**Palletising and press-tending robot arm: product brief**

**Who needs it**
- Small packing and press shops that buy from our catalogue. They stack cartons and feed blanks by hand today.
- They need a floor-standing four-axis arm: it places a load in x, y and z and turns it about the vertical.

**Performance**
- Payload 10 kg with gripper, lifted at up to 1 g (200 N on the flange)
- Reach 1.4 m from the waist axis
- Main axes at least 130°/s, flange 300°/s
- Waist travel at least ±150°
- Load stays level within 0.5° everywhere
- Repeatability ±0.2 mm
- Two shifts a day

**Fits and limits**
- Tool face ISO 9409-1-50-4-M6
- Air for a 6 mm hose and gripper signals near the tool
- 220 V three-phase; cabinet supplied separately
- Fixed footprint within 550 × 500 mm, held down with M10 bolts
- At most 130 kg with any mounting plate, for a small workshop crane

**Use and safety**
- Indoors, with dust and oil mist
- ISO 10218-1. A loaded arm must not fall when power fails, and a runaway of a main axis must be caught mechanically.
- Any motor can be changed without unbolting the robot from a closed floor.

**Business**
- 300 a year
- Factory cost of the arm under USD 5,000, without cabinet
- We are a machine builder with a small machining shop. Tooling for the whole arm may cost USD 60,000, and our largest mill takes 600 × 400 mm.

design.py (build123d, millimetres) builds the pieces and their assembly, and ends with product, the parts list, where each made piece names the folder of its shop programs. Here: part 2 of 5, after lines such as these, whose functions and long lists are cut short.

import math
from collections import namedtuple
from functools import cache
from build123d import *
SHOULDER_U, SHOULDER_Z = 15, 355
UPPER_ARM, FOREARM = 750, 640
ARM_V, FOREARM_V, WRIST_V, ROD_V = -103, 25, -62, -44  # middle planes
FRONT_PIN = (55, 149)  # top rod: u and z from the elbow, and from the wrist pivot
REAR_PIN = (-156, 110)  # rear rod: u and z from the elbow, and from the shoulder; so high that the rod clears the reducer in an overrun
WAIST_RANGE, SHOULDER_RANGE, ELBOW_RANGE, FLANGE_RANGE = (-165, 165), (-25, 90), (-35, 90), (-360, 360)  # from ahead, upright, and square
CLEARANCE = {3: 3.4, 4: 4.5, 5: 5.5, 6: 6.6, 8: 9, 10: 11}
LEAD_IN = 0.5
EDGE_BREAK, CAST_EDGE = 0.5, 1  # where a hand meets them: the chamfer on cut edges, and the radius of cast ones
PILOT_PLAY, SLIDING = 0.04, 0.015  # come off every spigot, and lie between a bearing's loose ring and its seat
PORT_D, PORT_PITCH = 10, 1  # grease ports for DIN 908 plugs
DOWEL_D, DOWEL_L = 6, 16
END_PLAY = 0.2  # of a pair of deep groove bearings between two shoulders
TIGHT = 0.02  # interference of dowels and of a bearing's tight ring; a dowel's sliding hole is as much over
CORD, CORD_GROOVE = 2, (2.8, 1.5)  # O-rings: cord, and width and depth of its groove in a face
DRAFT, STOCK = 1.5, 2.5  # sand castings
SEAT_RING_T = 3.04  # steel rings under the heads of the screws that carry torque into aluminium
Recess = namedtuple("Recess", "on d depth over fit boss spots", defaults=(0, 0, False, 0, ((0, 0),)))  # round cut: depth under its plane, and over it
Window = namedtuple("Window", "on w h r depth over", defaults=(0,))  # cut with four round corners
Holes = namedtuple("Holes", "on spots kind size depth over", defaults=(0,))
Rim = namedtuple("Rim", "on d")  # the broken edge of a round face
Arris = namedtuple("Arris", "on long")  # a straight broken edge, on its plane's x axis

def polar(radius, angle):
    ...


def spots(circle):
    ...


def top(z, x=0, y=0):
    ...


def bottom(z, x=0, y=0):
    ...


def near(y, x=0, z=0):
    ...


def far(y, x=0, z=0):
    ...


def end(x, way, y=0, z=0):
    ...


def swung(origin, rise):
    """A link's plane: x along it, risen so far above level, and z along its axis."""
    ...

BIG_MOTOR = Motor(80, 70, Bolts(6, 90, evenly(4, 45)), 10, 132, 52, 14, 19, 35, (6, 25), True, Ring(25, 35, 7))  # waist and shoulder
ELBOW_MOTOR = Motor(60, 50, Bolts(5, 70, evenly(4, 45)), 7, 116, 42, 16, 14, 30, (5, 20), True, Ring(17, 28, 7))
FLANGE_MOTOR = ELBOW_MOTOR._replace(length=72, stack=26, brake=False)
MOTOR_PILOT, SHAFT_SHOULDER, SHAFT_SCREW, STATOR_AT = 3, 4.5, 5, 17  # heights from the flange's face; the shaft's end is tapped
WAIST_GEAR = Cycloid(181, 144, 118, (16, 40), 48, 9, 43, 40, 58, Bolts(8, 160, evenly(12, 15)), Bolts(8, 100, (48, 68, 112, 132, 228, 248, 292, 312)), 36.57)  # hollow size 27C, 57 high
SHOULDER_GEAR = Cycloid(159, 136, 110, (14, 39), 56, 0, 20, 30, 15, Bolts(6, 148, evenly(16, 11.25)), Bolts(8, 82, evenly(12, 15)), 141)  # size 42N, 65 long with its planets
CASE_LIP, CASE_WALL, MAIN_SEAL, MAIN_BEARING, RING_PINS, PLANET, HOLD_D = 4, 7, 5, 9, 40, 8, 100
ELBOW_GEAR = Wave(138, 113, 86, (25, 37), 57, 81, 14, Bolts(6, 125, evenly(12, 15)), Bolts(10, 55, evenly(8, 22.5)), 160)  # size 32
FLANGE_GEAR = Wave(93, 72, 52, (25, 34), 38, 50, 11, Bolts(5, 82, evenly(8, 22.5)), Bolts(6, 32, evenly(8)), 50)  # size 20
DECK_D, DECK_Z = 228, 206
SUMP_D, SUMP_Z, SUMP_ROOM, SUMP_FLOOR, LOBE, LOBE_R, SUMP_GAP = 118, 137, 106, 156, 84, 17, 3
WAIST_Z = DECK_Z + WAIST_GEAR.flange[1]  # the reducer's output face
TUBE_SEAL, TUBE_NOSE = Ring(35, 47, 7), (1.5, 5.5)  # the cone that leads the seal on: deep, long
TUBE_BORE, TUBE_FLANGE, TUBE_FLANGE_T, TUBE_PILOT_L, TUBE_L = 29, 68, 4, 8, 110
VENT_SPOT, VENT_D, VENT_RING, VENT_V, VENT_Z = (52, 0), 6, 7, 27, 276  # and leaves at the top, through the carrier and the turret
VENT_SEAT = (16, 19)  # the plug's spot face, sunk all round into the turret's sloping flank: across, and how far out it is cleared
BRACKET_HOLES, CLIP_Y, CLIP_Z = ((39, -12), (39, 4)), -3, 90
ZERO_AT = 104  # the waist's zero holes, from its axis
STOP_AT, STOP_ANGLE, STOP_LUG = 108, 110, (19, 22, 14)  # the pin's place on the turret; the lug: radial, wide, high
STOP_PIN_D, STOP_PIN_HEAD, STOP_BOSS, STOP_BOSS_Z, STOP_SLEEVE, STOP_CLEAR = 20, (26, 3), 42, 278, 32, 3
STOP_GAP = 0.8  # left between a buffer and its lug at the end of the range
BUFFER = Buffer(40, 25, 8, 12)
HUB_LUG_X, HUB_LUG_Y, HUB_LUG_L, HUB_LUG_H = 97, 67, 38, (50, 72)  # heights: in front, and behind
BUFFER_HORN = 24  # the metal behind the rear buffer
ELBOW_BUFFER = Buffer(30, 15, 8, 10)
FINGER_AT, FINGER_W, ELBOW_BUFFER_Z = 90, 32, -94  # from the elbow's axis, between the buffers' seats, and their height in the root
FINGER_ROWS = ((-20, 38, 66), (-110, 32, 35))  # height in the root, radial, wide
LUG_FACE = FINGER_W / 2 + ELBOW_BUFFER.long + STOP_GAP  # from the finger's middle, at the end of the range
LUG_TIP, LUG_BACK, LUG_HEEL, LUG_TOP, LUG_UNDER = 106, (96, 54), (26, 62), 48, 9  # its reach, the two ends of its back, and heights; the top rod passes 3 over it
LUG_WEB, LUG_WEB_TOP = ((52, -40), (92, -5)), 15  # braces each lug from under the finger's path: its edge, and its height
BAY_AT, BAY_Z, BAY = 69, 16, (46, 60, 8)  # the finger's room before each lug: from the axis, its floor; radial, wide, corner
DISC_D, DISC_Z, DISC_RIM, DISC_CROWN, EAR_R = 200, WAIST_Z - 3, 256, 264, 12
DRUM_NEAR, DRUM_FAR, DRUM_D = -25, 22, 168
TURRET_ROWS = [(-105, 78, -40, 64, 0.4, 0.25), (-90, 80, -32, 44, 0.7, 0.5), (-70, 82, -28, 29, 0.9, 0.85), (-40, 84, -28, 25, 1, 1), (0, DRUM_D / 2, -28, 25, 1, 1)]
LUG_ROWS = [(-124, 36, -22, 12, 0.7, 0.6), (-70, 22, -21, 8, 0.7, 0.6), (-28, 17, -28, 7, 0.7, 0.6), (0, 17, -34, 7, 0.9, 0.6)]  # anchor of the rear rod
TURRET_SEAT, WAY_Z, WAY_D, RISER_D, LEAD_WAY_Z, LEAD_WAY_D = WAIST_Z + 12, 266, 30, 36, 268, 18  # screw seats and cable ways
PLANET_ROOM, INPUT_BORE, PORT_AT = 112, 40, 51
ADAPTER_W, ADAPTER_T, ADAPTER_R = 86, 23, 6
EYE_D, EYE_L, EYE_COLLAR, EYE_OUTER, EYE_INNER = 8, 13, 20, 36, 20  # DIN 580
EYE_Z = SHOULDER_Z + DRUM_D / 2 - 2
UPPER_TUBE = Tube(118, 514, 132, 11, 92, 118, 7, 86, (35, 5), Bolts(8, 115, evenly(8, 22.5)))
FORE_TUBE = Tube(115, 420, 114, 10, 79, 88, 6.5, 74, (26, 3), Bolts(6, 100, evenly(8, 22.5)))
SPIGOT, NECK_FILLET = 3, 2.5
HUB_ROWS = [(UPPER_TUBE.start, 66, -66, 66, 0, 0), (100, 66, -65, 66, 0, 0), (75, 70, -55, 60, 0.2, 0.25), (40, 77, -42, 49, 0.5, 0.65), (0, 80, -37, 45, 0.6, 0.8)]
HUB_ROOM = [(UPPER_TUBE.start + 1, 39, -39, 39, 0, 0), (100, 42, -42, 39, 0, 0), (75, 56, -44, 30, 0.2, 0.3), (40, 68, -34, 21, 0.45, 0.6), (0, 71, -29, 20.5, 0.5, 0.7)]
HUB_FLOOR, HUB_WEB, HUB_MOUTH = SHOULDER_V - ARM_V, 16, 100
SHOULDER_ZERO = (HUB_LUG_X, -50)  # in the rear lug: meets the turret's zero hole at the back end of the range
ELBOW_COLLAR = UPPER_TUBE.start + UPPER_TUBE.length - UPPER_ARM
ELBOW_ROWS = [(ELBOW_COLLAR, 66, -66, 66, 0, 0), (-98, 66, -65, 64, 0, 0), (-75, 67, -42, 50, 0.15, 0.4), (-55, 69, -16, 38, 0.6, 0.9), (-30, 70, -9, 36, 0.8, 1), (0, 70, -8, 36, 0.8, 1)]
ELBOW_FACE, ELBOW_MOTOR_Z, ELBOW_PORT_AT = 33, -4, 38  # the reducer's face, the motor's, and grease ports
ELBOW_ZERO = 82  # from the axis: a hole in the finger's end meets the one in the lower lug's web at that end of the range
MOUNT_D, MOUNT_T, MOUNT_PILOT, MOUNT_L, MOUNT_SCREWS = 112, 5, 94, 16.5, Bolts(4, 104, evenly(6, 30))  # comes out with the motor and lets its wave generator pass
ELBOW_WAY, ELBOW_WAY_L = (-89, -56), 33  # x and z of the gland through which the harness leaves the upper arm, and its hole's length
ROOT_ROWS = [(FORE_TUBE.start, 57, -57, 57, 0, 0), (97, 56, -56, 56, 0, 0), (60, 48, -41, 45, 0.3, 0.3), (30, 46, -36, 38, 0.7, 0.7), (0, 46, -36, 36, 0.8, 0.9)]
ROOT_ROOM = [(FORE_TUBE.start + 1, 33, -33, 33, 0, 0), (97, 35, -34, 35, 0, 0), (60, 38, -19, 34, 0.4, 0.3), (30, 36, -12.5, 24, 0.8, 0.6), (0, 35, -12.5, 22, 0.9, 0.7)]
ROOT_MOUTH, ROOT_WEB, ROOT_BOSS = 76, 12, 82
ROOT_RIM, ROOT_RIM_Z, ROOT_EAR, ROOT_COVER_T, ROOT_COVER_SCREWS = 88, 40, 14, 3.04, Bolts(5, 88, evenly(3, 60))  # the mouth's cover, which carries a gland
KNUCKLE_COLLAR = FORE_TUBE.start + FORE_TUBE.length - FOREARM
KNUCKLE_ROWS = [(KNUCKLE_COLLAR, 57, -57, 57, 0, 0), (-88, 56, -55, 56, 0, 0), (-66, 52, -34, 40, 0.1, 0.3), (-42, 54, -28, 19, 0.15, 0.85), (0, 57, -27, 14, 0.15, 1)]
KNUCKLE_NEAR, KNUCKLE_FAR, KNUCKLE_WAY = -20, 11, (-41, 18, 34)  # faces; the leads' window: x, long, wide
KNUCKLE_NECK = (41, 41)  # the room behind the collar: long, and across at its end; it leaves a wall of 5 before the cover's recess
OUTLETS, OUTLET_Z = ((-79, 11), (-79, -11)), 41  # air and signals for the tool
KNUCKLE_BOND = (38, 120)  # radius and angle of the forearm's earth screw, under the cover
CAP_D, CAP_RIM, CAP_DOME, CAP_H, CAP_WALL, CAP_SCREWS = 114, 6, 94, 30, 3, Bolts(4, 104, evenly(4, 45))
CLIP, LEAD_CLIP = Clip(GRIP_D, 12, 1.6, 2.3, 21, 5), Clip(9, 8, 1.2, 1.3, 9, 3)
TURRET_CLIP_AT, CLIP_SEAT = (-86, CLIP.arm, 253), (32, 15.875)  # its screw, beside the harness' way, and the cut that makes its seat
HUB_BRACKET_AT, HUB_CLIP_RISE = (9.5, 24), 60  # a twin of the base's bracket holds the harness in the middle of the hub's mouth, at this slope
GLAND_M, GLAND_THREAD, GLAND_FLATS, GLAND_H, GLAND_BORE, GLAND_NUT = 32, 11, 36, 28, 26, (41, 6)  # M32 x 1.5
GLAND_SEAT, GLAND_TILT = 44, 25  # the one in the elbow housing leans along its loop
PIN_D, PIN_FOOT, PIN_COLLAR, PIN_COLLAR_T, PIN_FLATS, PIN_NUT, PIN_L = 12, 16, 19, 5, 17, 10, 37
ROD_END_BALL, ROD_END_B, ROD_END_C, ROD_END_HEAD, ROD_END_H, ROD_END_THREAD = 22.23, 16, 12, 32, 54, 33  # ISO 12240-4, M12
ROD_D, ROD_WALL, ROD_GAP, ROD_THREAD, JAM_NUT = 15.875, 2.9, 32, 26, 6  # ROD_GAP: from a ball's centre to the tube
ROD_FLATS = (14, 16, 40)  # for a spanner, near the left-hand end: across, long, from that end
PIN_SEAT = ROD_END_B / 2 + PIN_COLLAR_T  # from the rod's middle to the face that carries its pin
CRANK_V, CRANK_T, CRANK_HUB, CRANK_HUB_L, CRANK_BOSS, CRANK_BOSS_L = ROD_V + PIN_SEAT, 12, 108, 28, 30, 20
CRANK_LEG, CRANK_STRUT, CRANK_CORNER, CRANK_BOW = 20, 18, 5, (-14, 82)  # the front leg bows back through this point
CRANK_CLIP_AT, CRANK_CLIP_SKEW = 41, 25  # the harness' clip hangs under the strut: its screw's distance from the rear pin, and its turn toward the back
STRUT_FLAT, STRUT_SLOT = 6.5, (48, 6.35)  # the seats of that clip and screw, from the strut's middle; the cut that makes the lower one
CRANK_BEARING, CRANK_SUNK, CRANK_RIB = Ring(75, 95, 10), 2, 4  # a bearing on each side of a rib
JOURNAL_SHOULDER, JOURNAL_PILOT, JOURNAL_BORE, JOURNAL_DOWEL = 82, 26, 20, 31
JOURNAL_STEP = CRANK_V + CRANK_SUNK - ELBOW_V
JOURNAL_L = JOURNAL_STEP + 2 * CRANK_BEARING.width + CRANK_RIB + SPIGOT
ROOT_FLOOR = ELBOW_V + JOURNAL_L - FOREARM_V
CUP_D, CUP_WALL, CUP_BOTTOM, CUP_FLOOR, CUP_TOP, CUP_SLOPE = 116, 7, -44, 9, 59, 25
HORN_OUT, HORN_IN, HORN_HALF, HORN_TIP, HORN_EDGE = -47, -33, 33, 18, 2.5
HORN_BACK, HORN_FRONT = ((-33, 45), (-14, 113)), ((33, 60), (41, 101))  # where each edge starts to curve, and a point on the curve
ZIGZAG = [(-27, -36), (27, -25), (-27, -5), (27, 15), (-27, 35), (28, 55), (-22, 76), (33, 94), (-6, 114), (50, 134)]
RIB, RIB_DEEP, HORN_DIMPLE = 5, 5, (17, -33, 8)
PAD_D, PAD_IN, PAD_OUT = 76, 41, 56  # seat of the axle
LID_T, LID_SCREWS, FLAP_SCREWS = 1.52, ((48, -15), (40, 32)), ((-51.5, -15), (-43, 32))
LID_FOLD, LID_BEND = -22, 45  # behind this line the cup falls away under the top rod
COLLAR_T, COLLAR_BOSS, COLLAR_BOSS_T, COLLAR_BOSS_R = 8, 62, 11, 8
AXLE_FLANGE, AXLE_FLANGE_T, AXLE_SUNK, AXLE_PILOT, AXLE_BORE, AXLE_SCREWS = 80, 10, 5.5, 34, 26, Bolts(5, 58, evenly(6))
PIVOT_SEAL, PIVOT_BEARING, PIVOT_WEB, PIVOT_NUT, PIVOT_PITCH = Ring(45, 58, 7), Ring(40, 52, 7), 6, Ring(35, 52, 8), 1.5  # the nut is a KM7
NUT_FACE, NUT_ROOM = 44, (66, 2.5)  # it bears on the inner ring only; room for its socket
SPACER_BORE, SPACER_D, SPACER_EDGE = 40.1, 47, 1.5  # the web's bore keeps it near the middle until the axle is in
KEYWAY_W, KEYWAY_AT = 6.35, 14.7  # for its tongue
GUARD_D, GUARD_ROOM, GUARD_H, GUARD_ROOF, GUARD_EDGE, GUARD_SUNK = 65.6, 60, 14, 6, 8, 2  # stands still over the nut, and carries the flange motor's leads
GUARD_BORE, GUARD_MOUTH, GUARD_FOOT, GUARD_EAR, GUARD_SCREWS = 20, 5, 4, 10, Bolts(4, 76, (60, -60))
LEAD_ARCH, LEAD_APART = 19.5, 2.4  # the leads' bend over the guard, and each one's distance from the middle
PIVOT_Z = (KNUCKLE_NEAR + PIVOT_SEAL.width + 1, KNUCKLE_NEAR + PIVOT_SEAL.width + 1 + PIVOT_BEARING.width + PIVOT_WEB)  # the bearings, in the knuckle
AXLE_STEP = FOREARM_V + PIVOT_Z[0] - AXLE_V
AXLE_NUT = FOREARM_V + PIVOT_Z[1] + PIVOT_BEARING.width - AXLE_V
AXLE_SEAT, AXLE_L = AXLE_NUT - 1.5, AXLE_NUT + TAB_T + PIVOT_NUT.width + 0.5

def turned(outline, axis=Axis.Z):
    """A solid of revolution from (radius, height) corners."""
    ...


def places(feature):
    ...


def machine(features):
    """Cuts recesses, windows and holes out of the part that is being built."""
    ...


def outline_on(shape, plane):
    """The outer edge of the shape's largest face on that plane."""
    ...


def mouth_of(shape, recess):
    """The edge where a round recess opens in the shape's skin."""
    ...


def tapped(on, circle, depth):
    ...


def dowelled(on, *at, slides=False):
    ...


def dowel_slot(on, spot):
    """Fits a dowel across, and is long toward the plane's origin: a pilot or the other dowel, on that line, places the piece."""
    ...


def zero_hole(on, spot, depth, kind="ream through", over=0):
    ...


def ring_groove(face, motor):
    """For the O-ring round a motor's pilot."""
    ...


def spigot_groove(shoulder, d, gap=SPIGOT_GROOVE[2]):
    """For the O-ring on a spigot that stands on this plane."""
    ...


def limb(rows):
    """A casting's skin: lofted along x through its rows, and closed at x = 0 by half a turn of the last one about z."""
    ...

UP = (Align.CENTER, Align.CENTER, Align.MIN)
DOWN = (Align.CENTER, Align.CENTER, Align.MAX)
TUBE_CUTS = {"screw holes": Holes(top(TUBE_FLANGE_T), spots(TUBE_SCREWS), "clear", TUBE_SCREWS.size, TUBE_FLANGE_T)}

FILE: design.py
def make_cable_tube():
    pilot, outer = (WAIST_GEAR.bore - PILOT_PLAY) / 2, TUBE_SEAL.bore / 2
    with BuildPart() as tube:
        Cylinder(TUBE_FLANGE / 2, TUBE_FLANGE_T, align=UP)
        Cylinder(pilot, TUBE_PILOT_L, align=DOWN)
        chamfer(tube.edges().group_by(Axis.Z)[0], LEAD_IN)
        Cylinder(outer, TUBE_L, align=DOWN)
        deep, long = TUBE_NOSE
        add(turned([(outer - deep, -TUBE_L), (outer, -TUBE_L), (outer, long - TUBE_L)]), mode=Mode.SUBTRACT)
        Hole(TUBE_BORE / 2)
        chamfer([e for e in tube.edges().filter_by(GeomType.CIRCLE) if e.radius < TUBE_BORE / 2 + 0.1], 2 * LEAD_IN)
        machine({"groove": spigot_groove(bottom(0), WAIST_GEAR.bore), **TUBE_CUTS})
    return tube.part


# ================================================================ turret
DRUM = Plane((SHOULDER_U, 0, SHOULDER_Z), (0, 0, 1), (0, 1, 0))
ANCHOR = Plane((SHOULDER_U + REAR_PIN[0], 0, SHOULDER_Z + REAR_PIN[1]), (REAR_PIN[0], 0, REAR_PIN[1]), (0, 1, 0))


STOP_SPOT = polar(STOP_AT, STOP_ANGLE)
ARM_BACK, ARM_FORWARD = (swung((SHOULDER_U, ARM_V, SHOULDER_Z), 90 - lean) for lean in SHOULDER_RANGE)  # the hub's plane at the ends of its range
BUFFER_Y = HUB_LUG_Y - 1 + STOP_GAP + BUFFER.long  # from the arm's middle to a buffer's seat; the lugs' draft takes 1
FRONT_SEAT = Plane(ARM_FORWARD.location * near(BUFFER_Y, HUB_LUG_X, HUB_LUG_H[0] - BUFFER.d / 2 + 2).location)
REAR_SEAT = Plane(ARM_BACK.location * far(-BUFFER_Y, HUB_LUG_X, HUB_LUG_H[1] - BUFFER.d / 2).location)


def disc_outline():
    with BuildSketch() as outline:
        Circle(DISC_D / 2)
        ear = DISC_D / 2 + EAR_R + 1  # carries the zero hole
        Polygon((-2.5 * EAR_R, DISC_D / 2 - 10), (2.5 * EAR_R, DISC_D / 2 - 10), (0.7 * EAR_R, ear), (-0.7 * EAR_R, ear), align=None)
        fillet(outline.vertices().group_by(Axis.Y)[-1], 8)
    return outline.sketch


def tongue(root, wide, tip, d):
    """An outline that narrows from a width at its root to a round tip."""
    along = (Vector(tip) - Vector(root)).normalized()
    flare = math.degrees(math.asin((wide - d) / 2 / math.dist(root, tip)))
    left, right = (along.rotate(Axis.Z, side * (90 - flare)) for side in (1, -1))
    nose = [Vector(tip) + way * d / 2 for way in (right, along, left)]
    with BuildSketch() as outline:
        with BuildLine():
            ThreePointArc(*nose)
            Polyline(nose[2], Vector(root) + left * wide / 2, Vector(root) + right * wide / 2, nose[0])
        make_face()
    return outline.sketch


def pad_on_disc(root, wide, tip, d, high):
    """A raised tongue on the disc, whose top is so high at the tip and falls away from the mould's parting."""
    with BuildPart() as pad:
        extrude(Pos(0, 0, DISC_Z) * tongue(root, wide, tip, d), amount=high + 10 - DISC_Z)
        split(bisect_by=Plane(Pos(*tip, high) * Rot(-math.copysign(DRAFT, tip[1]), 0, 0)), keep=Keep.BOTTOM)
    return pad.part


def buffer_plinth():
    u, v, z = FRONT_SEAT.origin
    return pad_on_disc((VENT_SPOT[0], -4), 2 * BUFFER.d - 4, (u, v), BUFFER.d + 8, z + STOCK)


@cache
def turret_skin():
    with BuildPart() as skin:
        extrude(Pos(0, 0, DISC_Z) * disc_outline(), amount=DISC_CROWN - DISC_Z)
        rim = DISC_D / 2 + EAR_R + 2
        add(turned([(0, DISC_Z), (rim, DISC_Z), (rim, DISC_RIM), (0, DISC_CROWN)]), mode=Mode.INTERSECT)
        fillet(skin.edges().filter_by(GeomType.CIRCLE).filter_by_position(Axis.Z, DISC_RIM, DISC_CROWN), CAST_EDGE)
        add(DRUM * limb(TURRET_ROWS))
        add(ANCHOR * limb(LUG_ROWS))
        add(pad_on_disc((STOP_SPOT[0], 20), STOP_BOSS + 8, STOP_SPOT, STOP_BOSS, STOP_BOSS_Z + STOCK))
        add(buffer_plinth())
        half, seat = BUFFER.d / 2 + 4, STOCK - BUFFER_Y
        for way, high in ((-1, 21), (1, 6)):  # the rear buffer's web, and its horn
            with BuildSketch(ARM_BACK.offset(-ARM_V)) as web:
                Polygon((20, -60), (HUB_LUG_X - half, -BUFFER_Y - BUFFER_HORN), (HUB_LUG_X + half, -BUFFER_Y - BUFFER_HORN), (HUB_LUG_X + half, -70), align=None)
                fillet(web.vertices(), 4)
            extrude(amount=way * high, taper=DRAFT)
        with BuildSketch(ARM_BACK.offset(-ARM_V)):
            with Locations((HUB_LUG_X, (seat - BUFFER_Y - BUFFER_HORN + 1) / 2)):
                RectangleRounded(2 * half - 2, BUFFER_HORN + STOCK - 1, 4)
        extrude(amount=REAR_SEAT.origin.Y - half, taper=1)
    return skin.part


DRUM_NEAR_FACE, DRUM_FAR_FACE = near(DRUM_NEAR, SHOULDER_U, SHOULDER_Z), far(DRUM_FAR, SHOULDER_U, SHOULDER_Z)
DRUM_RECESS = SHOULDER_GEAR.back - SHOULDER_GEAR.flange[1] + 0.1
DRUM_FLOOR = DRUM_NEAR + DRUM_RECESS + PLANET + 2
WAIST_DOWEL, SHOULDER_DOWEL = (0, -WAIST_GEAR.out_screws.across / 2), (SHOULDER_GEAR.carrier / 2 - 6, 0)
TURRET_CUTS = {
    "waist pilot": Recess(bottom(DISC_Z), WAIST_GEAR.carrier, WAIST_Z - DISC_Z, fit=True),
    "cable riser": Recess(bottom(WAIST_Z), RISER_D, WAY_Z + WAY_D / 2 + 1 - WAIST_Z),
    "waist dowel slot": dowel_slot(bottom(WAIST_Z), (WAIST_DOWEL[0], -WAIST_DOWEL[1])),
    "vent ring seat": Holes(bottom(WAIST_Z), (VENT_SPOT,), "sunk", VENT_RING + 2 * CORD, CORD_GROOVE[1]),
    "vent": Holes(bottom(WAIST_Z), (VENT_SPOT,), "drill", VENT_D - 1, VENT_Z - WAIST_Z),
    "waist zero hole": zero_hole(bottom(DISC_Z), (0, -ZERO_AT), DISC_RIM - DISC_Z + 2),
    "stop pin hole": Holes(bottom(DISC_Z, *STOP_SPOT), ((0, 0),), "ream through", STOP_PIN_D, STOP_BOSS_Z - DISC_Z),
    "stop pin seat": Recess(top(STOP_BOSS_Z, *STOP_SPOT), STOP_PIN_HEAD[0] + 3, over=STOCK + 1),
    "front buffer seat": Recess(FRONT_SEAT, BUFFER.d + 12, over=STOCK + 1),
    "front buffer thread": Holes(FRONT_SEAT, ((0, 0),), "tap", BUFFER.stud, BUFFER.stud_long + 1),
    "rear buffer seat": Window(REAR_SEAT.shift_origin(REAR_SEAT.from_local_coords((0, 4))), BUFFER.d + 26, BUFFER.d + 11, 1, 0, STOCK + 1),
    "rear seat's edge": Arris(Plane(REAR_SEAT.from_local_coords((0, BUFFER.d / 2 + 4)), REAR_SEAT.x_dir, REAR_SEAT.y_dir), BUFFER.d + 8),
    "rear buffer thread": Holes(REAR_SEAT, ((0, 0),), "tap", BUFFER.stud, BUFFER.stud_long + 1),
    "waist screw holes": Holes(bottom(WAIST_Z), spots(WAIST_GEAR.out_screws), "clear", 8, TURRET_SEAT - WAIST_Z),
    "waist screw seats": Holes(top(TURRET_SEAT), spots(WAIST_GEAR.out_screws), "sunk", 16, 0, 50),
    "reducer face": Recess(DRUM_NEAR_FACE, DRUM_D + 4, over=12),
    "reducer pilot": Recess(DRUM_NEAR_FACE, SHOULDER_GEAR.pilot, DRUM_RECESS, fit=True),
    "planet room": Recess(DRUM_NEAR_FACE.offset(-DRUM_RECESS), PLANET_ROOM, PLANET + 2),
    "reducer screws": tapped(DRUM_NEAR_FACE, SHOULDER_GEAR.case_screws, 12),
    "pin seat": Recess(near(CRANK_V, SHOULDER_U, SHOULDER_Z), 44, over=5, spots=(REAR_PIN,)),
    "pin thread": Holes(near(CRANK_V, SHOULDER_U, SHOULDER_Z), (REAR_PIN,), "tap", PIN_D, PIN_FOOT + 3),
    "motor face": Recess(DRUM_FAR_FACE, 128, over=10),
    "adapter pilot": Recess(DRUM_FAR_FACE, BIG_MOTOR.pilot, DRUM_FAR - DRUM_FLOOR, fit=True),
    "motor screws": tapped(DRUM_FAR_FACE, BIG_MOTOR.screws, 14),
    "grease ports": Holes(DRUM_FAR_FACE, ((0, PORT_AT), (0, -PORT_AT)), "port", PORT_D, DRUM_FAR - DRUM_FLOOR),
    "outlet seat": Holes(far(VENT_V, VENT_SPOT[0], VENT_Z), ((0, 0),), "sunk", VENT_SEAT[0], 0, VENT_SEAT[1]),
    "grease outlet": Holes(far(VENT_V, VENT_SPOT[0], VENT_Z), ((0, 0),), "blind port", PORT_D, 10),
    "outlet way": Holes(far(VENT_V, VENT_SPOT[0], VENT_Z), ((0, 0),), "drill", VENT_D - 1, VENT_V),
    "shoulder zero hole": zero_hole(ARM_BACK.offset(10 - ARM_V), SHOULDER_ZERO, 34),
    "lead way": Holes(far(DISC_D / 2, 0, LEAD_WAY_Z), ((0, 0),), "sunk", LEAD_WAY_D, DISC_D / 2 - 5),
    "harness way": Holes(end(-DISC_D / 2, -1, 0, WAY_Z), ((0, 0),), "sunk", WAY_D, DISC_D / 2 - 2, 1),
    "clip seat": Window(far(0, TURRET_CLIP_AT[0], TURRET_CLIP_AT[2] + CLIP_SEAT[1] / 2), *CLIP_SEAT, CLIP_SEAT[1] / 2 - 0.01, 0, 70),
    "clip screw": Holes(top(TURRET_CLIP_AT[2]), (TURRET_CLIP_AT[:2],), "tap through", CLIP.screw, TURRET_CLIP_AT[2] - DISC_Z),
    "eye seat": Recess(top(EYE_Z, SHOULDER_U), EYE_COLLAR + 4, over=4),
    "eye thread": Holes(top(EYE_Z, SHOULDER_U), ((0, 0),), "tap", EYE_D, EYE_L + 2),
}


def pin_seat_outline(shape):
    seat = TURRET_CUTS["pin seat"]
    return shape.faces().filter_by(seat.on).sort_by_distance(places(seat)[0].position)[0].outer_wire()


def make_turret():
    with BuildPart() as turret:
        add(turret_skin())
        chamfer(outline_on(turret.part, bottom(DISC_Z)).edges(), EDGE_BREAK)
        machine(TURRET_CUTS)
        for name in ("motor face", "stop pin seat"):
            chamfer(mouth_of(turret.part, TURRET_CUTS[name]).edges(), EDGE_BREAK)
        chamfer(pin_seat_outline(turret.part).edges(), EDGE_BREAK)
    return turret.part


STOP_PIN_L = STOP_BOSS_Z - DECK_Z - STOP_CLEAR


def make_stop_pin():
    """Its head stands on z = 0."""
    head, high = STOP_PIN_HEAD
    with BuildPart() as pin:
        Cylinder(head / 2, high, align=UP)
        Cylinder((STOP_PIN_D + 2 * TIGHT) / 2, STOP_PIN_L, align=DOWN)
        chamfer(pin.edges().group_by(Axis.Z)[0], 2 * LEAD_IN)
    return pin.part


def seat_ring_outline(screws, mouth):
    with BuildSketch() as outline:
        Circle(mouth / 2 - 1)
        Circle(screws.across - mouth / 2 + 1, mode=Mode.SUBTRACT)
        with Locations(*spots(screws)):
            Circle(CLEARANCE[screws.size] / 2, mode=Mode.SUBTRACT)
    return outline.sketch


def seat_ring(screws, mouth):
    """One washer for a whole circle of screws, which goes in through that mouth."""
    with BuildPart() as ring:
        extrude(seat_ring_outline(screws, mouth), amount=SEAT_RING_T)
    return ring.part


def make_hub_washer():
    return seat_ring(SHOULDER_GEAR.out_screws, HUB_MOUTH)


def make_root_washer():
    return seat_ring(ELBOW_GEAR.out_screws, ROOT_MOUTH)


def spigot(d):
    """A pilot that stands on z = 0, with its lead-in."""
    r = (d - PILOT_PLAY) / 2
    return turned([(0, 0), (r, 0), (r, SPIGOT - LEAD_IN), (r - LEAD_IN, SPIGOT), (0, SPIGOT)])


ADAPTER_CUTS = {
    "motor pilot": Recess(top(ADAPTER_T), BIG_MOTOR.pilot, MOTOR_PILOT + 0.5, fit=True),
    "motor's ring groove": ring_groove(top(ADAPTER_T), BIG_MOTOR),
    "turret's ring groove": ring_groove(bottom(0), BIG_MOTOR),
    "input bore": Recess(top(ADAPTER_T - MOTOR_PILOT - 0.5), INPUT_BORE, ADAPTER_T),
    "screw holes": Holes(top(ADAPTER_T), spots(BIG_MOTOR.screws), "clear", BIG_MOTOR.screws.size, ADAPTER_T),
}


def make_motor_adapter():
    with BuildPart() as adapter:
        with BuildSketch():
            RectangleRounded(ADAPTER_W, ADAPTER_W, ADAPTER_R)
        extrude(amount=ADAPTER_T)
        add(bottom(0) * spigot(BIG_MOTOR.pilot))
        machine(ADAPTER_CUTS)
    return adapter.part


# ================================================================ arms
def barrel(tube, inset):
    """The swelling part of an arm's tube, with its four flutes, or the room that lies a wall inside it."""
    radius, deep = tube.flute
    with BuildPart() as solid:
        with BuildSketch():
            with BuildLine():
                neck = tube.neck / 2 - inset
                Polyline((tube.thick, neck), (0, neck), (0, 0), (tube.length, 0), (tube.length, neck), (tube.length - tube.thick, neck))
                ThreePointArc((tube.thick, neck), (tube.length / 2, tube.swell / 2 - inset), (tube.length - tube.thick, neck))
            make_face()
        revolve(axis=Axis.X)
        with BuildSketch(Plane.YZ):
            with PolarLocations(tube.swell / 2 - deep + radius, 4, 45):
                Circle(radius + inset)
        extrude(amount=tube.length, mode=Mode.SUBTRACT)
    return solid.part


@cache
def tube_skin(tube):
    with BuildPart() as skin:
        add(barrel(tube, 0))
        for face in (end(0, 1), end(tube.length, -1)):
            with BuildSketch(face):  # a flange; its back is turned flat under the screws
                Circle(tube.flange / 2)
            extrude(amount=tube.thick)
        fillet([e for e in skin.edges().filter_by(GeomType.CIRCLE) if abs(e.radius - tube.neck / 2) < 0.01 and 0 < e.center().X < tube.length], NECK_FILLET)
    return skin.part


TUBE_TWIST = 45  # the mould parts between the flutes


def tube_cuts(tube):
    faces = (end(0, -1), end(tube.length, 1))
    cuts = {f"screw holes {k + 1}": Holes(face, spots(tube.screws), "clear", tube.screws.size, tube.thick) for k, face in enumerate(faces)}
    for k, face in enumerate(faces):
        cuts[f"dowel {k + 1}"] = Holes(face, (polar(tube.screws.across / 2, TUBE_TWIST * face.z_dir.X),), "ream through", DOWEL_D + TIGHT, tube.thick)
    return cuts


def arm_tube(tube):
    with BuildPart() as arm:
        add(tube_skin(tube))
        chamfer([e for e in arm.edges().filter_by(GeomType.CIRCLE) if abs(e.radius - tube.flange / 2) < 0.01], EDGE_BREAK)
        for face in (end(0, -1), end(tube.length, 1)):
            add(face * spigot(tube.pilot))
            with BuildSketch(face):
                Circle(tube.neck / 2 - tube.wall)
            extrude(amount=SPIGOT, mode=Mode.SUBTRACT)
        add(barrel(tube, tube.wall), mode=Mode.SUBTRACT)
        machine(tube_cuts(tube))
    return arm.part


def make_upper_arm_tube():
    return arm_tube(UPPER_TUBE)


def make_forearm_tube():
    return arm_tube(FORE_TUBE)


def collar_cuts(face, tube):
    """Where a tube is bolted on."""
    return {
        "tube pilot": Recess(face, tube.pilot, SPIGOT + 0.5, fit=True),
        "tube screws": tapped(face, tube.screws, 2 * tube.screws.size),
        "tube dowel": dowelled(face, (tube.screws.across / 2, 0)),
        "collar's edge": Rim(face, tube.flange),
    }


@cache
def hub_skin():
    with BuildPart() as skin:
        add(limb(HUB_ROWS))
        for side, high in zip((1, -1), HUB_LUG_H):  # the stop lugs
            with BuildSketch():
                with Locations((HUB_LUG_X, side * (HUB_LUG_Y - 20))):
                    RectangleRounded(HUB_LUG_L, 40, 4)
            lug = extrude(amount=high, taper=DRAFT, mode=Mode.PRIVATE)
            add(lug.fillet(2.5, lug.edges().group_by(Axis.Z)[-1]))
    return skin.part


@cache
def hub_room():
    with BuildPart() as room:
        add(limb(HUB_ROOM))
        with BuildSketch(bottom(10)):
            Circle(HUB_MOUTH / 2 - 1)
        extrude(amount=80, taper=DRAFT)
    return room.part


BRACKET_IN_HUB = Pos(*HUB_BRACKET_AT, HUB_FLOOR - HUB_WEB - SUMP_Z) * Rot(0, 0, -90)
HUB_CUTS = {
    "reducer relief": Recess(top(HUB_FLOOR + SPIGOT), SHOULDER_GEAR.outer + 9, over=31),
    "reducer pilot": Recess(top(HUB_FLOOR + SPIGOT), SHOULDER_GEAR.carrier, SPIGOT, fit=True),
    "reducer screws": Holes(top(HUB_FLOOR), spots(SHOULDER_GEAR.out_screws), "clear", 8, HUB_WEB),
    "reducer dowel slot": dowel_slot(top(HUB_FLOOR), SHOULDER_DOWEL),
    "zero hole": zero_hole(top(HUB_LUG_H[1]), SHOULDER_ZERO, 10, "ream"),
    "mouth and screw seat": Recess(bottom(HUB_FLOOR - HUB_WEB), HUB_MOUTH, over=72),
    "bracket screws": Holes(Plane(BRACKET_IN_HUB * bottom(SUMP_Z).location), tuple((x, -y) for x, y in BRACKET_HOLES), "tap", 4, 9),
    **collar_cuts(end(UPPER_TUBE.start, 1), UPPER_TUBE),
}


def make_shoulder_hub():
    with BuildPart() as hub:
        add(hub_skin())
        add(hub_room(), mode=Mode.SUBTRACT)
        machine(HUB_CUTS)
        chamfer(mouth_of(hub.part, HUB_CUTS["mouth and screw seat"]).edges(), EDGE_BREAK)
    return hub.part


def funnel(tube, start, way, long, small):
    """The room behind a collar: the tube's bore, narrowing toward the joint."""
    bore = tube.neck / 2 - tube.wall
    return end(start, way) * turned([(0, -1), (bore, -1), (bore, 12), (small / 2, long - 4), (small / 2 - 4, long), (0, long)])


ELBOW_ENDS = [(Plane.XY.rotated((0, 0, 90 - angle)), side) for angle, side in zip(ELBOW_RANGE, (1, -1))]  # x: the finger at each end of the range; and its lug's side
ELBOW_WAY_SEAT = Plane((ELBOW_WAY[0], 0, ELBOW_WAY[1]), (0, 1, 0), Vector(0, 0, -1).rotate(Axis.Y, -GLAND_TILT))


def elbow_lug_outline(side, web=False):
    """A stop lug on that side of the finger, alone or with its web."""
    face = LUG_FACE - STOCK - 1
    front = LUG_WEB if web else ((LUG_WEB[0][0], face),)
    with BuildSketch() as outline:
        Polygon(*[(x, side * y) for x, y in (*front, (LUG_TIP, face), (LUG_TIP, LUG_FACE + 3), LUG_BACK, LUG_HEEL)][::side], align=None)
        fillet([v for v in outline.vertices() if v.X > ELBOW_ZERO], 3)
    return outline.sketch

def gland_boss():
    """Round and drafted, and cut off a machining allowance over the gland's sloping seat."""
    with BuildPart() as boss:
        with BuildSketch(bottom(-10, ELBOW_WAY[0] + 1)):
            Circle(GLAND_SEAT / 2 + 1)
        extrude(amount=55, taper=DRAFT)
        split(bisect_by=ELBOW_WAY_SEAT.offset(STOCK), keep=Keep.BOTTOM)
    return boss.part


@cache
def elbow_skin():
    with BuildPart() as skin:
        add(limb(ELBOW_ROWS))
        for plane, side in ELBOW_ENDS:
            lug, braced = (plane * elbow_lug_outline(side, web) for web in (False, True))
            extrude(lug, amount=LUG_TOP, dir=(0, 0, 1), taper=DRAFT)
            extrude(braced, amount=LUG_WEB_TOP, dir=(0, 0, 1), taper=DRAFT)
            extrude(braced, amount=LUG_UNDER, dir=(0, 0, -1), taper=2 * DRAFT)
        add(gland_boss())
    return skin.part


@cache
def elbow_room():
    return funnel(UPPER_TUBE, ELBOW_COLLAR, 1, 44, 40)


def stop_bay(plane, side):
    """The finger's room at one end of the range; its wall on that side is the lug's face."""
    radial, wide, corner = BAY
    return Window(Plane(plane.location * Pos(BAY_AT + radial / 2, side * (LUG_FACE - wide / 2), BAY_Z)), radial, wide, corner, 0, LUG_TOP - BAY_Z + 1)


def lug_edge(plane, side):
    """Along the top of that lug's face."""
    radial, _, corner = BAY
    return Arris(Plane(plane.location * Pos(BAY_AT + (radial + corner) / 2, side * LUG_FACE, LUG_TOP)), radial - corner)


ELBOW_RECESS, MOUNT_SEAT = ELBOW_GEAR.back - ELBOW_GEAR.flange[1] + 0.1, ELBOW_MOTOR_Z + MOUNT_T
ELBOW_CUTS = {
    "reducer face": Recess(top(ELBOW_FACE), ELBOW_GEAR.outer + 6, over=22),
    "reducer pilot": Recess(top(ELBOW_FACE), ELBOW_GEAR.pilot, ELBOW_RECESS, fit=True),
    "reducer screws": tapped(top(ELBOW_FACE), ELBOW_GEAR.case_screws, 15),
    "lower bay": stop_bay(*ELBOW_ENDS[0]),
    "upper bay": stop_bay(*ELBOW_ENDS[1]),
    "lower lug's edge": lug_edge(*ELBOW_ENDS[0]),
    "upper lug's edge": lug_edge(*ELBOW_ENDS[1]),
    "zero hole": zero_hole(top(BAY_Z), polar(ELBOW_ZERO, 90 - ELBOW_RANGE[0]), BAY_Z + LUG_UNDER + 1),
    "mount seat": Recess(bottom(MOUNT_SEAT), MOUNT_D + 1, over=22),
    "mount pilot": Recess(bottom(MOUNT_SEAT), MOUNT_PILOT, ELBOW_FACE - ELBOW_RECESS - MOUNT_SEAT, fit=True),
    "gland seat": Recess(ELBOW_WAY_SEAT, GLAND_SEAT + 4, over=8),
    "gland thread": Holes(ELBOW_WAY_SEAT, ((0, 0),), "tap through", GLAND_M, ELBOW_WAY_L, STOCK + 1),
    "mount screws": tapped(bottom(MOUNT_SEAT), MOUNT_SCREWS, 6.5),
    **collar_cuts(end(ELBOW_COLLAR, -1), UPPER_TUBE),
}


def make_elbow_housing():
    with BuildPart() as housing:
        add(elbow_skin())
        add(elbow_room(), mode=Mode.SUBTRACT)
        machine(ELBOW_CUTS)
        chamfer(mouth_of(housing.part, ELBOW_CUTS["mount seat"]).edges(), EDGE_BREAK)
    return housing.part


MOUNT_CUTS = {
    "ring groove": ring_groove(bottom(0), ELBOW_MOTOR),
    "screw holes": Holes(bottom(0), spots(MOUNT_SCREWS), "clear", MOUNT_SCREWS.size, MOUNT_T),
    "motor screws": tapped(bottom(0), ELBOW_MOTOR.screws, 10.5),
    "grease ports": Holes(bottom(0), ((ELBOW_PORT_AT, 0), (-ELBOW_PORT_AT, 0)), "port", PORT_D, MOUNT_L),
}


def make_elbow_motor_mount():
    """z = 0 carries the motor, and the spigot stands up into the housing."""
    with BuildPart() as mount:
        Cylinder(MOUNT_D / 2, MOUNT_T, align=UP)
        Cylinder((MOUNT_PILOT - PILOT_PLAY) / 2, MOUNT_L, align=UP)
        chamfer(mount.edges().group_by(Axis.Z)[-1], LEAD_IN)
        machine({"motor pilot": Recess(bottom(0), ELBOW_MOTOR.pilot, MOUNT_L, fit=True), "spigot groove": spigot_groove(top(MOUNT_T), MOUNT_PILOT), **MOUNT_CUTS})
    return mount.part


JOURNAL_CUTS = {
    "screw holes": Holes(top(JOURNAL_L), spots(ELBOW_GEAR.out_screws), "clear", ELBOW_GEAR.out_screws.size, JOURNAL_L),
    "reducer dowel": dowelled(bottom(0), (JOURNAL_DOWEL, 0)),
    "root dowel": dowelled(top(JOURNAL_L), (-JOURNAL_DOWEL, 0)),
}


def make_elbow_journal():
    with BuildPart() as journal:
        Cylinder(JOURNAL_SHOULDER / 2, JOURNAL_STEP, align=UP)
        Cylinder((CRANK_BEARING.bore - SLIDING) / 2, JOURNAL_L, align=UP)
        chamfer(journal.edges().group_by(Axis.Z)[-1], LEAD_IN)
        add(bottom(0) * spigot(JOURNAL_PILOT))
        Hole(JOURNAL_BORE / 2)
        machine(JOURNAL_CUTS)
    return journal.part


def root_rim_outline(more=0):
    """The rim round the root's mouth, with an ear at each screw: as its cover has it, or so much larger."""
    with BuildSketch() as outline:
        Circle(ROOT_RIM / 2 + more)
        with Locations(*spots(ROOT_COVER_SCREWS)):
            Circle(ROOT_EAR / 2 + more)
        fillet([v for v in outline.vertices() if abs(math.hypot(v.X, v.Y) - ROOT_RIM / 2 - more) < 0.01 and abs(v.Y) > 1], 4)
    return outline.sketch


@cache
def root_skin():
    with BuildPart() as skin:
        add(limb(ROOT_ROWS))
        for z, radial, wide in FINGER_ROWS:
            with BuildSketch(top(z, FINGER_AT)):
                RectangleRounded(radial, wide, 4)
        loft()
        extrude(root_rim_outline(1), amount=ROOT_RIM_Z + STOCK, taper=DRAFT)
    return skin.part


@cache
def root_room():
    with BuildPart() as room:
        add(limb(ROOT_ROOM))
        with BuildSketch(top(0)):
            Circle(ROOT_MOUTH / 2 - 5)
        extrude(amount=60, taper=DRAFT)
    return room.part


ROOT_FACE = bottom(ROOT_FLOOR - SPIGOT + END_PLAY)  # stops short of the crank's bearings, so that the screws clamp the journal
FINGER_SEATS = {"lower": far(FINGER_W / 2, FINGER_AT, ELBOW_BUFFER_Z), "upper": near(-FINGER_W / 2, FINGER_AT, ELBOW_BUFFER_Z)}
ROOT_CUTS = {
    "boss face": Recess(ROOT_FACE, CRANK_HUB + 4, over=13),
    "crank relief": Recess(ROOT_FACE, CRANK_HUB + 6, CRANK_SUNK + 2 - END_PLAY, 13, boss=ROOT_BOSS),
    "journal pilot": Recess(ROOT_FACE, CRANK_BEARING.bore, SPIGOT - END_PLAY, fit=True),
    "reducer screws": Holes(bottom(ROOT_FLOOR), spots(ELBOW_GEAR.out_screws), "clear", ELBOW_GEAR.out_screws.size, ROOT_WEB),
    "journal dowel": Holes(bottom(ROOT_FLOOR), ((-JOURNAL_DOWEL, 0),), "ream through", DOWEL_D + TIGHT, ROOT_WEB),
    "zero hole": zero_hole(bottom(FINGER_ROWS[-1][0]), (ELBOW_ZERO, 0), 10, "ream"),
    **{f"{name} buffer seat": Recess(seat, ELBOW_BUFFER.d + 16, over=10) for name, seat in FINGER_SEATS.items()},
    **{f"{name} buffer thread": Holes(seat, ((0, 0),), "tap", ELBOW_BUFFER.stud, ELBOW_BUFFER.stud_long + 1) for name, seat in FINGER_SEATS.items()},
    "cover face": Recess(top(ROOT_RIM_Z), ROOT_COVER_SCREWS.across + ROOT_EAR + 3, over=STOCK + 2),
    "cover screws": tapped(top(ROOT_RIM_Z), ROOT_COVER_SCREWS, 10.5),
    "mouth and screw seat": Recess(top(ROOT_FLOOR + ROOT_WEB), ROOT_MOUTH, over=62),
    **collar_cuts(end(FORE_TUBE.start, 1), FORE_TUBE),
}


def make_forearm_root():
    with BuildPart() as root:
        add(root_skin())
        add(root_room(), mode=Mode.SUBTRACT)
        machine(ROOT_CUTS)
    return root.part


def root_cover_outline():
    with BuildSketch() as outline:
        add(root_rim_outline())
        Circle(GLAND_M / 2 + 0.25, mode=Mode.SUBTRACT)
        with Locations(*spots(ROOT_COVER_SCREWS)):
            Circle(CLEARANCE[ROOT_COVER_SCREWS.size] / 2, mode=Mode.SUBTRACT)
    return outline.sketch


def make_root_cover():
    with BuildPart() as cover:
        extrude(root_cover_outline(), amount=ROOT_COVER_T)
    return cover.part


@cache
def knuckle_room():
    x, long, wide = KNUCKLE_WAY
    with BuildPart() as room:
        add(funnel(FORE_TUBE, KNUCKLE_COLLAR, 1, *KNUCKLE_NECK))
        with BuildSketch(top(-12, x - 10)):  # the leads rise from the neck to the cover
            RectangleRounded(long + 20, wide - 4, 6)
        extrude(amount=17)
        with BuildSketch(top(-6, x)):
            RectangleRounded(long, wide, 6)
        extrude(amount=50, taper=DRAFT)
    return room.part


KNUCKLE_CUTS = {
    "wrist face": Recess(bottom(KNUCKLE_NEAR), AXLE_FLANGE + 20, over=12),
    "seal seat": Recess(bottom(KNUCKLE_NEAR), PIVOT_SEAL.outer, PIVOT_SEAL.width, fit=True),
    "inner bearing seat": Recess(bottom(KNUCKLE_NEAR + PIVOT_SEAL.width), PIVOT_BEARING.outer - TIGHT, PIVOT_BEARING.width + 1, fit=True),
    "web bore": Recess(bottom(PIVOT_Z[1] - PIVOT_WEB), PIVOT_BEARING.outer - 4, PIVOT_WEB),
    "cover face": Recess(top(KNUCKLE_FAR), CAP_D + 4, over=26),
    "nut room": Recess(top(KNUCKLE_FAR), *NUT_ROOM),
    "outer bearing seat": Recess(top(KNUCKLE_FAR - NUT_ROOM[1]), PIVOT_BEARING.outer - TIGHT, KNUCKLE_FAR - NUT_ROOM[1] - PIVOT_Z[1], fit=True),
    "earth screw": Holes(top(KNUCKLE_FAR), (polar(*KNUCKLE_BOND),), "tap", 4, 8),
    "cover screws": tapped(top(KNUCKLE_FAR), CAP_SCREWS, 8),
    "guard screws": tapped(top(KNUCKLE_FAR), GUARD_SCREWS, 9.5),
    "outlet seats": Recess(top(OUTLET_Z), 20, over=16, spots=OUTLETS),
    "outlets": Holes(top(OUTLET_Z), OUTLETS, "port", PORT_D, OUTLET_Z - 15),
    **collar_cuts(end(KNUCKLE_COLLAR, -1), FORE_TUBE),
}


def make_wrist_knuckle():
    with BuildPart() as knuckle:
        add(limb(KNUCKLE_ROWS))
        add(knuckle_room(), mode=Mode.SUBTRACT)
        machine(KNUCKLE_CUTS)
    return knuckle.part


CAP_CUTS = {"screw holes": Holes(top(CAP_RIM), spots(CAP_SCREWS), "clear", CAP_SCREWS.size, CAP_RIM)}
CAP_FLAT, CAP_ARC, CAP_EDGE = 40, 29, 2  # flat crown, radius of the dome's flank, and twice that of the rim's edge
CAP_ROOM = ((CAP_DOME / 2 - CAP_WALL, 0), (CAP_DOME / 2 - CAP_WALL, CAP_RIM), (CAP_FLAT / 2, CAP_H - CAP_WALL))  # an arc lies between the last two


def make_knuckle_cover():
    with BuildPart() as cover:
        with BuildSketch(Plane.XZ) as section:
            with BuildLine():
                mouth, wall, crown = CAP_ROOM
                Polyline((CAP_FLAT / 2, CAP_H), (0, CAP_H), (0, CAP_H - CAP_WALL), crown)
                RadiusArc(crown, wall, CAP_ARC - CAP_WALL)
                Polyline(wall, mouth, (CAP_D / 2, 0), (CAP_D / 2, CAP_RIM), (CAP_DOME / 2, CAP_RIM))
                RadiusArc((CAP_FLAT / 2, CAP_H), (CAP_DOME / 2, CAP_RIM), CAP_ARC)
            make_face()
            fillet(section.vertices().group_by(Axis.X)[-1].sort_by(Axis.Y)[-1], CAP_EDGE / 2)
        revolve(axis=Axis.Z)
        machine(CAP_CUTS)
    return cover.part


GUARD_CUTS = {
    "screw holes": Holes(top(GUARD_FOOT), spots(GUARD_SCREWS), "clear", GUARD_SCREWS.size, GUARD_FOOT),
    "clip screw": Holes(top(GUARD_H), ((-LEAD_ARCH, -LEAD_CLIP.arm),), "tap through", LEAD_CLIP.screw, GUARD_ROOF),
}


def guard_foot_outline():
    """A narrow rim that runs out into an ear for each screw."""
    with BuildSketch() as outline:
        Circle(GUARD_D / 2 + 0.7)
        for spot in spots(GUARD_SCREWS):
            add(tongue((0, 0), GUARD_D + 1.4, spot, GUARD_EAR))
    return outline.sketch


def make_nut_guard():
    """z = 0 lies on the knuckle; its rim stands in the nut's recess."""
    with BuildPart() as guard:
        with BuildSketch(top(-GUARD_SUNK)):
            Circle(GUARD_D / 2)
        extrude(amount=GUARD_SUNK + GUARD_H)
        fillet(guard.edges().group_by(Axis.Z)[-1], GUARD_EDGE)
        Hole(GUARD_BORE / 2)
        fillet(guard.edges().group_by(Axis.Z)[-1].sort_by(SortBy.RADIUS)[0], GUARD_MOUTH)
        extrude(guard_foot_outline(), amount=GUARD_FOOT)
        machine({"room": Recess(bottom(-GUARD_SUNK), GUARD_ROOM, GUARD_SUNK + GUARD_H - GUARD_ROOF, fit=True), **GUARD_CUTS})
    return guard.part


# ================================================================ levelling linkage
def crank_outline():
    """Two legs and a strut round a window: x is forward and y up, from the elbow."""
    with BuildSketch() as outline:
        Circle(CRANK_HUB / 2 - 1)
        SlotArc(Edge.make_three_point_arc((0, 0), CRANK_BOW, FRONT_PIN), CRANK_LEG)
        for a, b, wide in (((0, 0), REAR_PIN, CRANK_LEG), (REAR_PIN, FRONT_PIN, CRANK_STRUT)):
            SlotCenterPoint(((a[0] + b[0]) / 2, (a[1] + b[1]) / 2), b, wide)
        fillet(outline.face().inner_wires()[0].vertices(), CRANK_CORNER)
    return outline.sketch


STRUT_RISE = math.degrees(math.atan2(FRONT_PIN[1] - REAR_PIN[1], FRONT_PIN[0] - REAR_PIN[0]))
STRUT = Plane(swung((REAR_PIN[0], CRANK_T / 2, REAR_PIN[1]), STRUT_RISE).location * Pos(CRANK_CLIP_AT, 0))  # in its middle, at the clip's screw
STRUT_TOP = Plane(STRUT.location * near(-STRUT_FLAT).location)


@cache
def crank_skin():
    """Its flat back lies on y = 0, and its hub and bosses stand toward +y."""
    with BuildPart() as skin:
        extrude(near(0) * crank_outline(), amount=-CRANK_T, taper=2 * DRAFT)
        for (u, z), d, high in (((0, 0), CRANK_HUB, CRANK_HUB_L), (FRONT_PIN, CRANK_BOSS, CRANK_BOSS_L), (REAR_PIN, CRANK_BOSS, CRANK_BOSS_L)):
            with BuildSketch(far(0, u, z)):
                Circle(d / 2)
            extrude(amount=high, taper=DRAFT)
    return skin.part


CRANK_SEAT_L = CRANK_SUNK + CRANK_BEARING.width
CRANK_CUTS = {
    "bearing seat": Recess(far(CRANK_HUB_L), CRANK_BEARING.outer - TIGHT, CRANK_SEAT_L, fit=True),
    "back bearing seat": Recess(near(0), CRANK_BEARING.outer - TIGHT, CRANK_SEAT_L, fit=True),
    "rib bore": Recess(far(CRANK_HUB_L - CRANK_SEAT_L), CRANK_BEARING.outer - 6, CRANK_RIB),
    "pin threads": Holes(near(0), (FRONT_PIN, REAR_PIN), "tap through", PIN_D, CRANK_BOSS_L),
    "clip seat": Window(Plane(STRUT.location * Pos(CLIP.arm / 2 + 1, STRUT_FLAT + STRUT_SLOT[1] / 2, CRANK_T / 2)), *STRUT_SLOT, STRUT_SLOT[1] / 2 - 0.01, CRANK_T),
    "clip screw seat": Holes(STRUT_TOP, ((0, 0),), "sunk", 13, 0, 3),
    "clip screw": Holes(STRUT_TOP, ((0, 0),), "clear", CLIP.screw, 2 * STRUT_FLAT),
}


def make_crank():
    with BuildPart() as crank:
        add(crank_skin())
        machine(CRANK_CUTS)
    return crank.part


PIN_SEAT_L, PIN_RELIEF = ROD_END_B - 0.5, (2.5, 1.2)  # relief of both threads: wide, deep


def make_rod_pin():
    with BuildPart() as pin:
        Cylinder(PIN_COLLAR / 2, PIN_COLLAR_T, align=UP)
        Box(PIN_COLLAR, PIN_FLATS, PIN_COLLAR_T, align=UP, mode=Mode.INTERSECT)
        Cylinder(PIN_D / 2, PIN_FOOT, align=DOWN)
        Cylinder((PIN_D - SLIDING) / 2, PIN_COLLAR_T + PIN_SEAT_L, align=UP)
        chamfer(pin.edges().group_by(Axis.Z)[-1], LEAD_IN)
        Cylinder(PIN_NUT / 2, PIN_L, align=UP)
        chamfer(pin.edges().group_by(Axis.Z)[0] + pin.edges().group_by(Axis.Z)[-1], PIN_RELIEF[1])
        wide, deep = PIN_RELIEF
        machine({
            "foot relief": Recess(top(0), PIN_COLLAR, wide, boss=PIN_D - 2 * deep),
            "nut relief": Recess(bottom(PIN_COLLAR_T + PIN_SEAT_L), PIN_COLLAR, wide, boss=PIN_NUT - 2 * deep),
        })
    return pin.part


def rod_cuts(centres):
    return {f"{hand} thread": Holes(face, ((0, 0),), "tap", PIN_D, ROD_THREAD) for hand, face in (("right", bottom(0)), ("left", top(centres - 2 * ROD_GAP)))}


def rod_flats(centres):
    across, long, from_end = ROD_FLATS
    return {f"flat {k + 1}": Window(face(side * across / 2, 0, centres - 2 * ROD_GAP - from_end - long / 2), 2 * ROD_D, long, 4, 0, 2) for k, (face, side) in enumerate(((far, 1), (near, -1)))}


def rod(centres):
    """A tube from z = 0 up, tapped right-hand below and left-hand above: turning it sets its length."""
    with BuildPart() as tube:
        Cylinder(ROD_D / 2, centres - 2 * ROD_GAP, align=UP)
        Hole(ROD_D / 2 - ROD_WALL)
        machine({**rod_cuts(centres), **rod_flats(centres)})
    return tube.part


def make_top_rod():
    return rod(FOREARM)


def make_rear_rod():
    return rod(UPPER_ARM)


# ================================================================ wrist
CUP_RIM = Plane(Pos(0, 0, CUP_TOP) * Rot(-CUP_SLOPE, 0, 0))
CUP_SHOULDER = Plane(Pos(0, HORN_IN + 0.5, CUP_TOP - (HORN_IN + 0.5) * math.tan(math.radians(CUP_SLOPE))) * Rot(2 * DRAFT, 0, 0))  # beside the horn
FLAP = Pos(LID_FOLD, 0, 0) * Rot(0, -LID_BEND, 0)  # from the rim's plane to that of the lid's flap
CUP_FLAP = Plane(CUP_RIM.location * FLAP)


def onto(plane, u, v):
    """Where a spot of the wrist's plan lies on a sloping plane, in that plane's coordinates."""
    drop = (Vector(u, v) - plane.origin).dot(plane.z_dir) / plane.z_dir.Z
    return tuple(plane.to_local_coords(Vector(u, v, -drop)))[:2]


def horn_outline():
    (back, back_via), (front, front_via) = HORN_BACK, HORN_FRONT
    tip = [(FRONT_PIN[0] + x, FRONT_PIN[1] + y) for x, y in (polar(HORN_TIP, angle) for angle in (122, 40, -42))]
    with BuildSketch() as outline:
        with BuildLine():
            Polyline(back, (-HORN_HALF, CUP_BOTTOM - 5), (HORN_HALF, CUP_BOTTOM - 5), front)
            ThreePointArc(front, front_via, tip[2])
            ThreePointArc(*tip)
            ThreePointArc(back, back_via, tip[0])
        make_face()
    return outline.sketch


@cache
def wrist_skin():
    with BuildPart() as skin:
        with BuildSketch(top(CUP_BOTTOM)):
            Circle(CUP_D / 2)
            with Locations((0, HORN_OUT + 1)):
                Rectangle(CUP_D, CUP_D, align=(Align.CENTER, Align.MAX), mode=Mode.SUBTRACT)
        extrude(amount=3 * CUP_TOP)
        with BuildSketch(far(0)):
            Circle(PAD_D / 2 + 1.5)
        extrude(amount=PAD_OUT + STOCK + 0.5, taper=DRAFT)
        split(bisect_by=CUP_RIM, keep=Keep.BOTTOM)
        split(bisect_by=CUP_SHOULDER, keep=Keep.BOTTOM)
        split(bisect_by=CUP_FLAP, keep=Keep.BOTTOM)
        split(bisect_by=Plane(CUP_RIM.location * Pos(LID_FOLD, 0, -0.4) * Rot(0, -LID_BEND / 2, 0)), keep=Keep.BOTTOM)  # room for the lid's bend
        split(bisect_by=Plane(CUP_SHOULDER.location * Pos(LID_FOLD, 0, 0) * Rot(0, -LID_BEND - 2 * DRAFT, 0)), keep=Keep.BOTTOM)
        horn = extrude(near(HORN_IN) * horn_outline(), amount=HORN_IN - HORN_OUT, taper=2 * DRAFT, mode=Mode.PRIVATE)
        add(horn.fillet(HORN_EDGE, horn.faces().sort_by(Axis.Y)[0].edges()))
        split(bisect_by=top(CUP_BOTTOM), keep=Keep.TOP)
        with BuildSketch(far(HORN_IN, *FRONT_PIN)):  # the boss that reaches over to the top rod
            Circle(HORN_TIP - 0.5)
        extrude(amount=ROD_V - WRIST_V - PIN_SEAT - HORN_IN + STOCK, taper=1)
        with BuildSketch(near(HORN_OUT)) as pockets:  # what they leave is the zigzag rib
            for triangle in zip(ZIGZAG, ZIGZAG[1:], ZIGZAG[2:]):
                add(offset(Polygon(*triangle, align=None, mode=Mode.PRIVATE), -RIB / 2, mode=Mode.PRIVATE))
            fillet(pockets.vertices(), 1.5)
            with Locations(HORN_DIMPLE[:2]):
                Circle(HORN_DIMPLE[2] / 2)
        extrude(amount=-RIB_DEEP, taper=8, mode=Mode.SUBTRACT)
    return skin.part


LID_SPOTS, FLAP_SPOTS = (tuple(onto(plane, *spot) for spot in screws) for plane, screws in ((CUP_RIM, LID_SCREWS), (CUP_FLAP, FLAP_SCREWS)))


@cache
def wrist_room():
    with BuildPart() as room:
        with BuildSketch(top(CUP_BOTTOM + CUP_FLOOR)):
            Circle(CUP_D / 2 - CUP_WALL)
            with Locations((0, HORN_IN + 0.5)):
                Rectangle(CUP_D, PAD_IN - HORN_IN - 0.5, align=(Align.CENTER, Align.MIN), mode=Mode.INTERSECT)
            with Locations(*[(side * 0.98 * u, v - 2) for u, v in LID_SCREWS for side in (1, -1)]):
                Circle(6.5, mode=Mode.SUBTRACT)
        extrude(amount=2 * CUP_TOP + 10)
    return room.part


HORN_FACE = far(ROD_V - WRIST_V - PIN_SEAT, *FRONT_PIN)
WRIST_CUTS = {
    "motor opening": Window(bottom(CUP_BOTTOM), COLLAR_BOSS + 0.1, COLLAR_BOSS + 0.1, COLLAR_BOSS_R, CUP_FLOOR + 0.5),
    "reducer screws": Holes(bottom(CUP_BOTTOM), spots(FLANGE_GEAR.case_screws), "tap", 5, CUP_FLOOR + 2),
    "axle face": Recess(far(PAD_OUT), AXLE_FLANGE + 6, over=5),
    "axle pilot": Recess(far(PAD_OUT), AXLE_PILOT, PAD_OUT - PAD_IN + 0.5, fit=True),
    "axle screws": tapped(far(PAD_OUT), AXLE_SCREWS, 11),
    "pin seat": Recess(HORN_FACE, 2 * HORN_TIP + 4, over=4),
    "pin thread": Holes(HORN_FACE, ((0, 0),), "tap", PIN_D, PIN_FOOT + 3),
    "lid screws": Holes(CUP_RIM, LID_SPOTS, "tap", 3, 7.5),
    "flap screws": Holes(CUP_FLAP, FLAP_SPOTS, "tap", 3, 7.5),
}


def make_wrist_housing():
    with BuildPart() as wrist:
        add(wrist_skin())
        add(wrist_room(), mode=Mode.SUBTRACT)
        machine(WRIST_CUTS)
        chamfer(outline_on(wrist.part, bottom(CUP_BOTTOM)).edges(), EDGE_BREAK)
    return wrist.part


LID_SETBACK = LID_T * math.tan(math.radians(LID_BEND / 2))  # from the fold to where the bend begins; its inner radius is one thickness


def lid_outlines():
    """The lid's top in the rim's plane and its flap in the flap's, each up to the bend; and the bend's two ends."""
    r, horn, pad = CUP_D / 2 - 0.5, HORN_IN + 2, PAD_OUT - 3.5
    first, last = (math.degrees(math.asin(v / r)) for v in (horn, pad))
    front = [onto(CUP_RIM, *polar(r, first + (last - first) * k / 4)) for k in range(5)]
    rear = [onto(CUP_FLAP, *polar(r, 180 - first - (last - 6 - first) * k / 4)) for k in range(5)]
    ends, outlines = (front[0][1], front[-1][1]), []
    for rim, bend, holes in ((front, LID_FOLD + LID_SETBACK, LID_SPOTS), (rear, -LID_SETBACK, FLAP_SPOTS)):
        with BuildSketch() as outline:
            with BuildLine():
                ThreePointArc(*rim[:3])
                ThreePointArc(*rim[2:])
                Polyline(rim[-1], (bend, ends[1]), (bend, ends[0]), rim[0])
            make_face()
            with Locations(*holes):
                Circle(CLEARANCE[3] / 2, mode=Mode.SUBTRACT)
        outlines.append(outline.sketch)
    return *outlines, ends


def make_wrist_lid():
    flat, flap, (first, last) = lid_outlines()
    with BuildPart() as lid:
        extrude(flat, amount=LID_T, dir=(0, 0, 1))
        with BuildSketch(end(LID_FOLD + LID_SETBACK, 1, first)):
            Rectangle(last - first, LID_T, align=Align.MIN)
        revolve(axis=Axis((LID_FOLD + LID_SETBACK, 0, -LID_T), (0, -1, 0)), revolution_arc=LID_BEND)
        extrude(FLAP * flap, amount=LID_T, dir=Plane(FLAP).z_dir)
    return lid.part


AXLE_CUTS = {
    "screw seats": Holes(top(AXLE_FLANGE_T), spots(AXLE_SCREWS), "sunk", 9.5, AXLE_SUNK),
    "screw holes": Holes(top(AXLE_FLANGE_T - AXLE_SUNK), spots(AXLE_SCREWS), "clear", AXLE_SCREWS.size, AXLE_FLANGE_T - AXLE_SUNK),
}
AXLE_RELIEF = (2.5, 1.1)  # of the locknut's thread: wide, deep
AXLE_KEYWAY = Window(Plane((0, PIVOT_BEARING.bore / 2, AXLE_L), (0, 0, -1), (0, 1, 0)), 2 * (AXLE_L - AXLE_NUT) + KEYWAY_W, KEYWAY_W, KEYWAY_W / 2 - 0.01, PIVOT_BEARING.bore / 2 - KEYWAY_AT)


def make_wrist_axle():
    with BuildPart() as axle:
        Cylinder(AXLE_FLANGE / 2, AXLE_FLANGE_T, align=UP)
        Cylinder(PIVOT_SEAL.bore / 2, AXLE_STEP, align=UP)
        chamfer(axle.edges().group_by(Axis.Z)[-1], LEAD_IN)
        Cylinder((PIVOT_BEARING.bore - SLIDING) / 2, AXLE_SEAT, align=UP)
        chamfer(axle.edges().group_by(Axis.Z)[-1], LEAD_IN)
        Cylinder(PIVOT_NUT.bore / 2, AXLE_L, align=UP)
        chamfer(axle.edges().group_by(Axis.Z)[-1], 2 * LEAD_IN)
        add(bottom(0) * spigot(AXLE_PILOT))
        Hole(AXLE_BORE / 2)
        chamfer([e for e in axle.edges().filter_by(GeomType.CIRCLE) if e.radius < AXLE_BORE / 2 + 0.1], 2 * LEAD_IN)
        wide, deep = AXLE_RELIEF
        machine({"relief": Recess(bottom(AXLE_SEAT), AXLE_FLANGE, wide, boss=PIVOT_NUT.bore - 2 * deep), "keyway": AXLE_KEYWAY, **AXLE_CUTS})
    return axle.part


def make_pivot_spacer():
    """Its chamfers keep it off the outer rings."""
    with BuildPart() as spacer:
        Cylinder(SPACER_D / 2, PIVOT_WEB, align=UP)
        chamfer(spacer.edges().filter_by(GeomType.CIRCLE), SPACER_EDGE)
        Hole(SPACER_BORE / 2)
    return spacer.part


COLLAR_RECESS = FLANGE_GEAR.back - FLANGE_GEAR.flange[1] + 0.1
COLLAR_H = COLLAR_T + COLLAR_BOSS_T
COLLAR_BORES = {
    "reducer pilot": Recess(bottom(0), FLANGE_GEAR.pilot, COLLAR_RECESS, fit=True),
    "motor pilot": Recess(top(COLLAR_H), FLANGE_MOTOR.pilot, COLLAR_H - COLLAR_RECESS, fit=True),
}
COLLAR_CUTS = {
    "screw holes": Holes(top(COLLAR_T), spots(FLANGE_GEAR.case_screws), "clear", 5, COLLAR_T),
    "motor screws": tapped(top(COLLAR_H), FLANGE_MOTOR.screws, 8.5),
}
COLLAR_GROOVE = ring_groove(top(COLLAR_H), FLANGE_MOTOR)
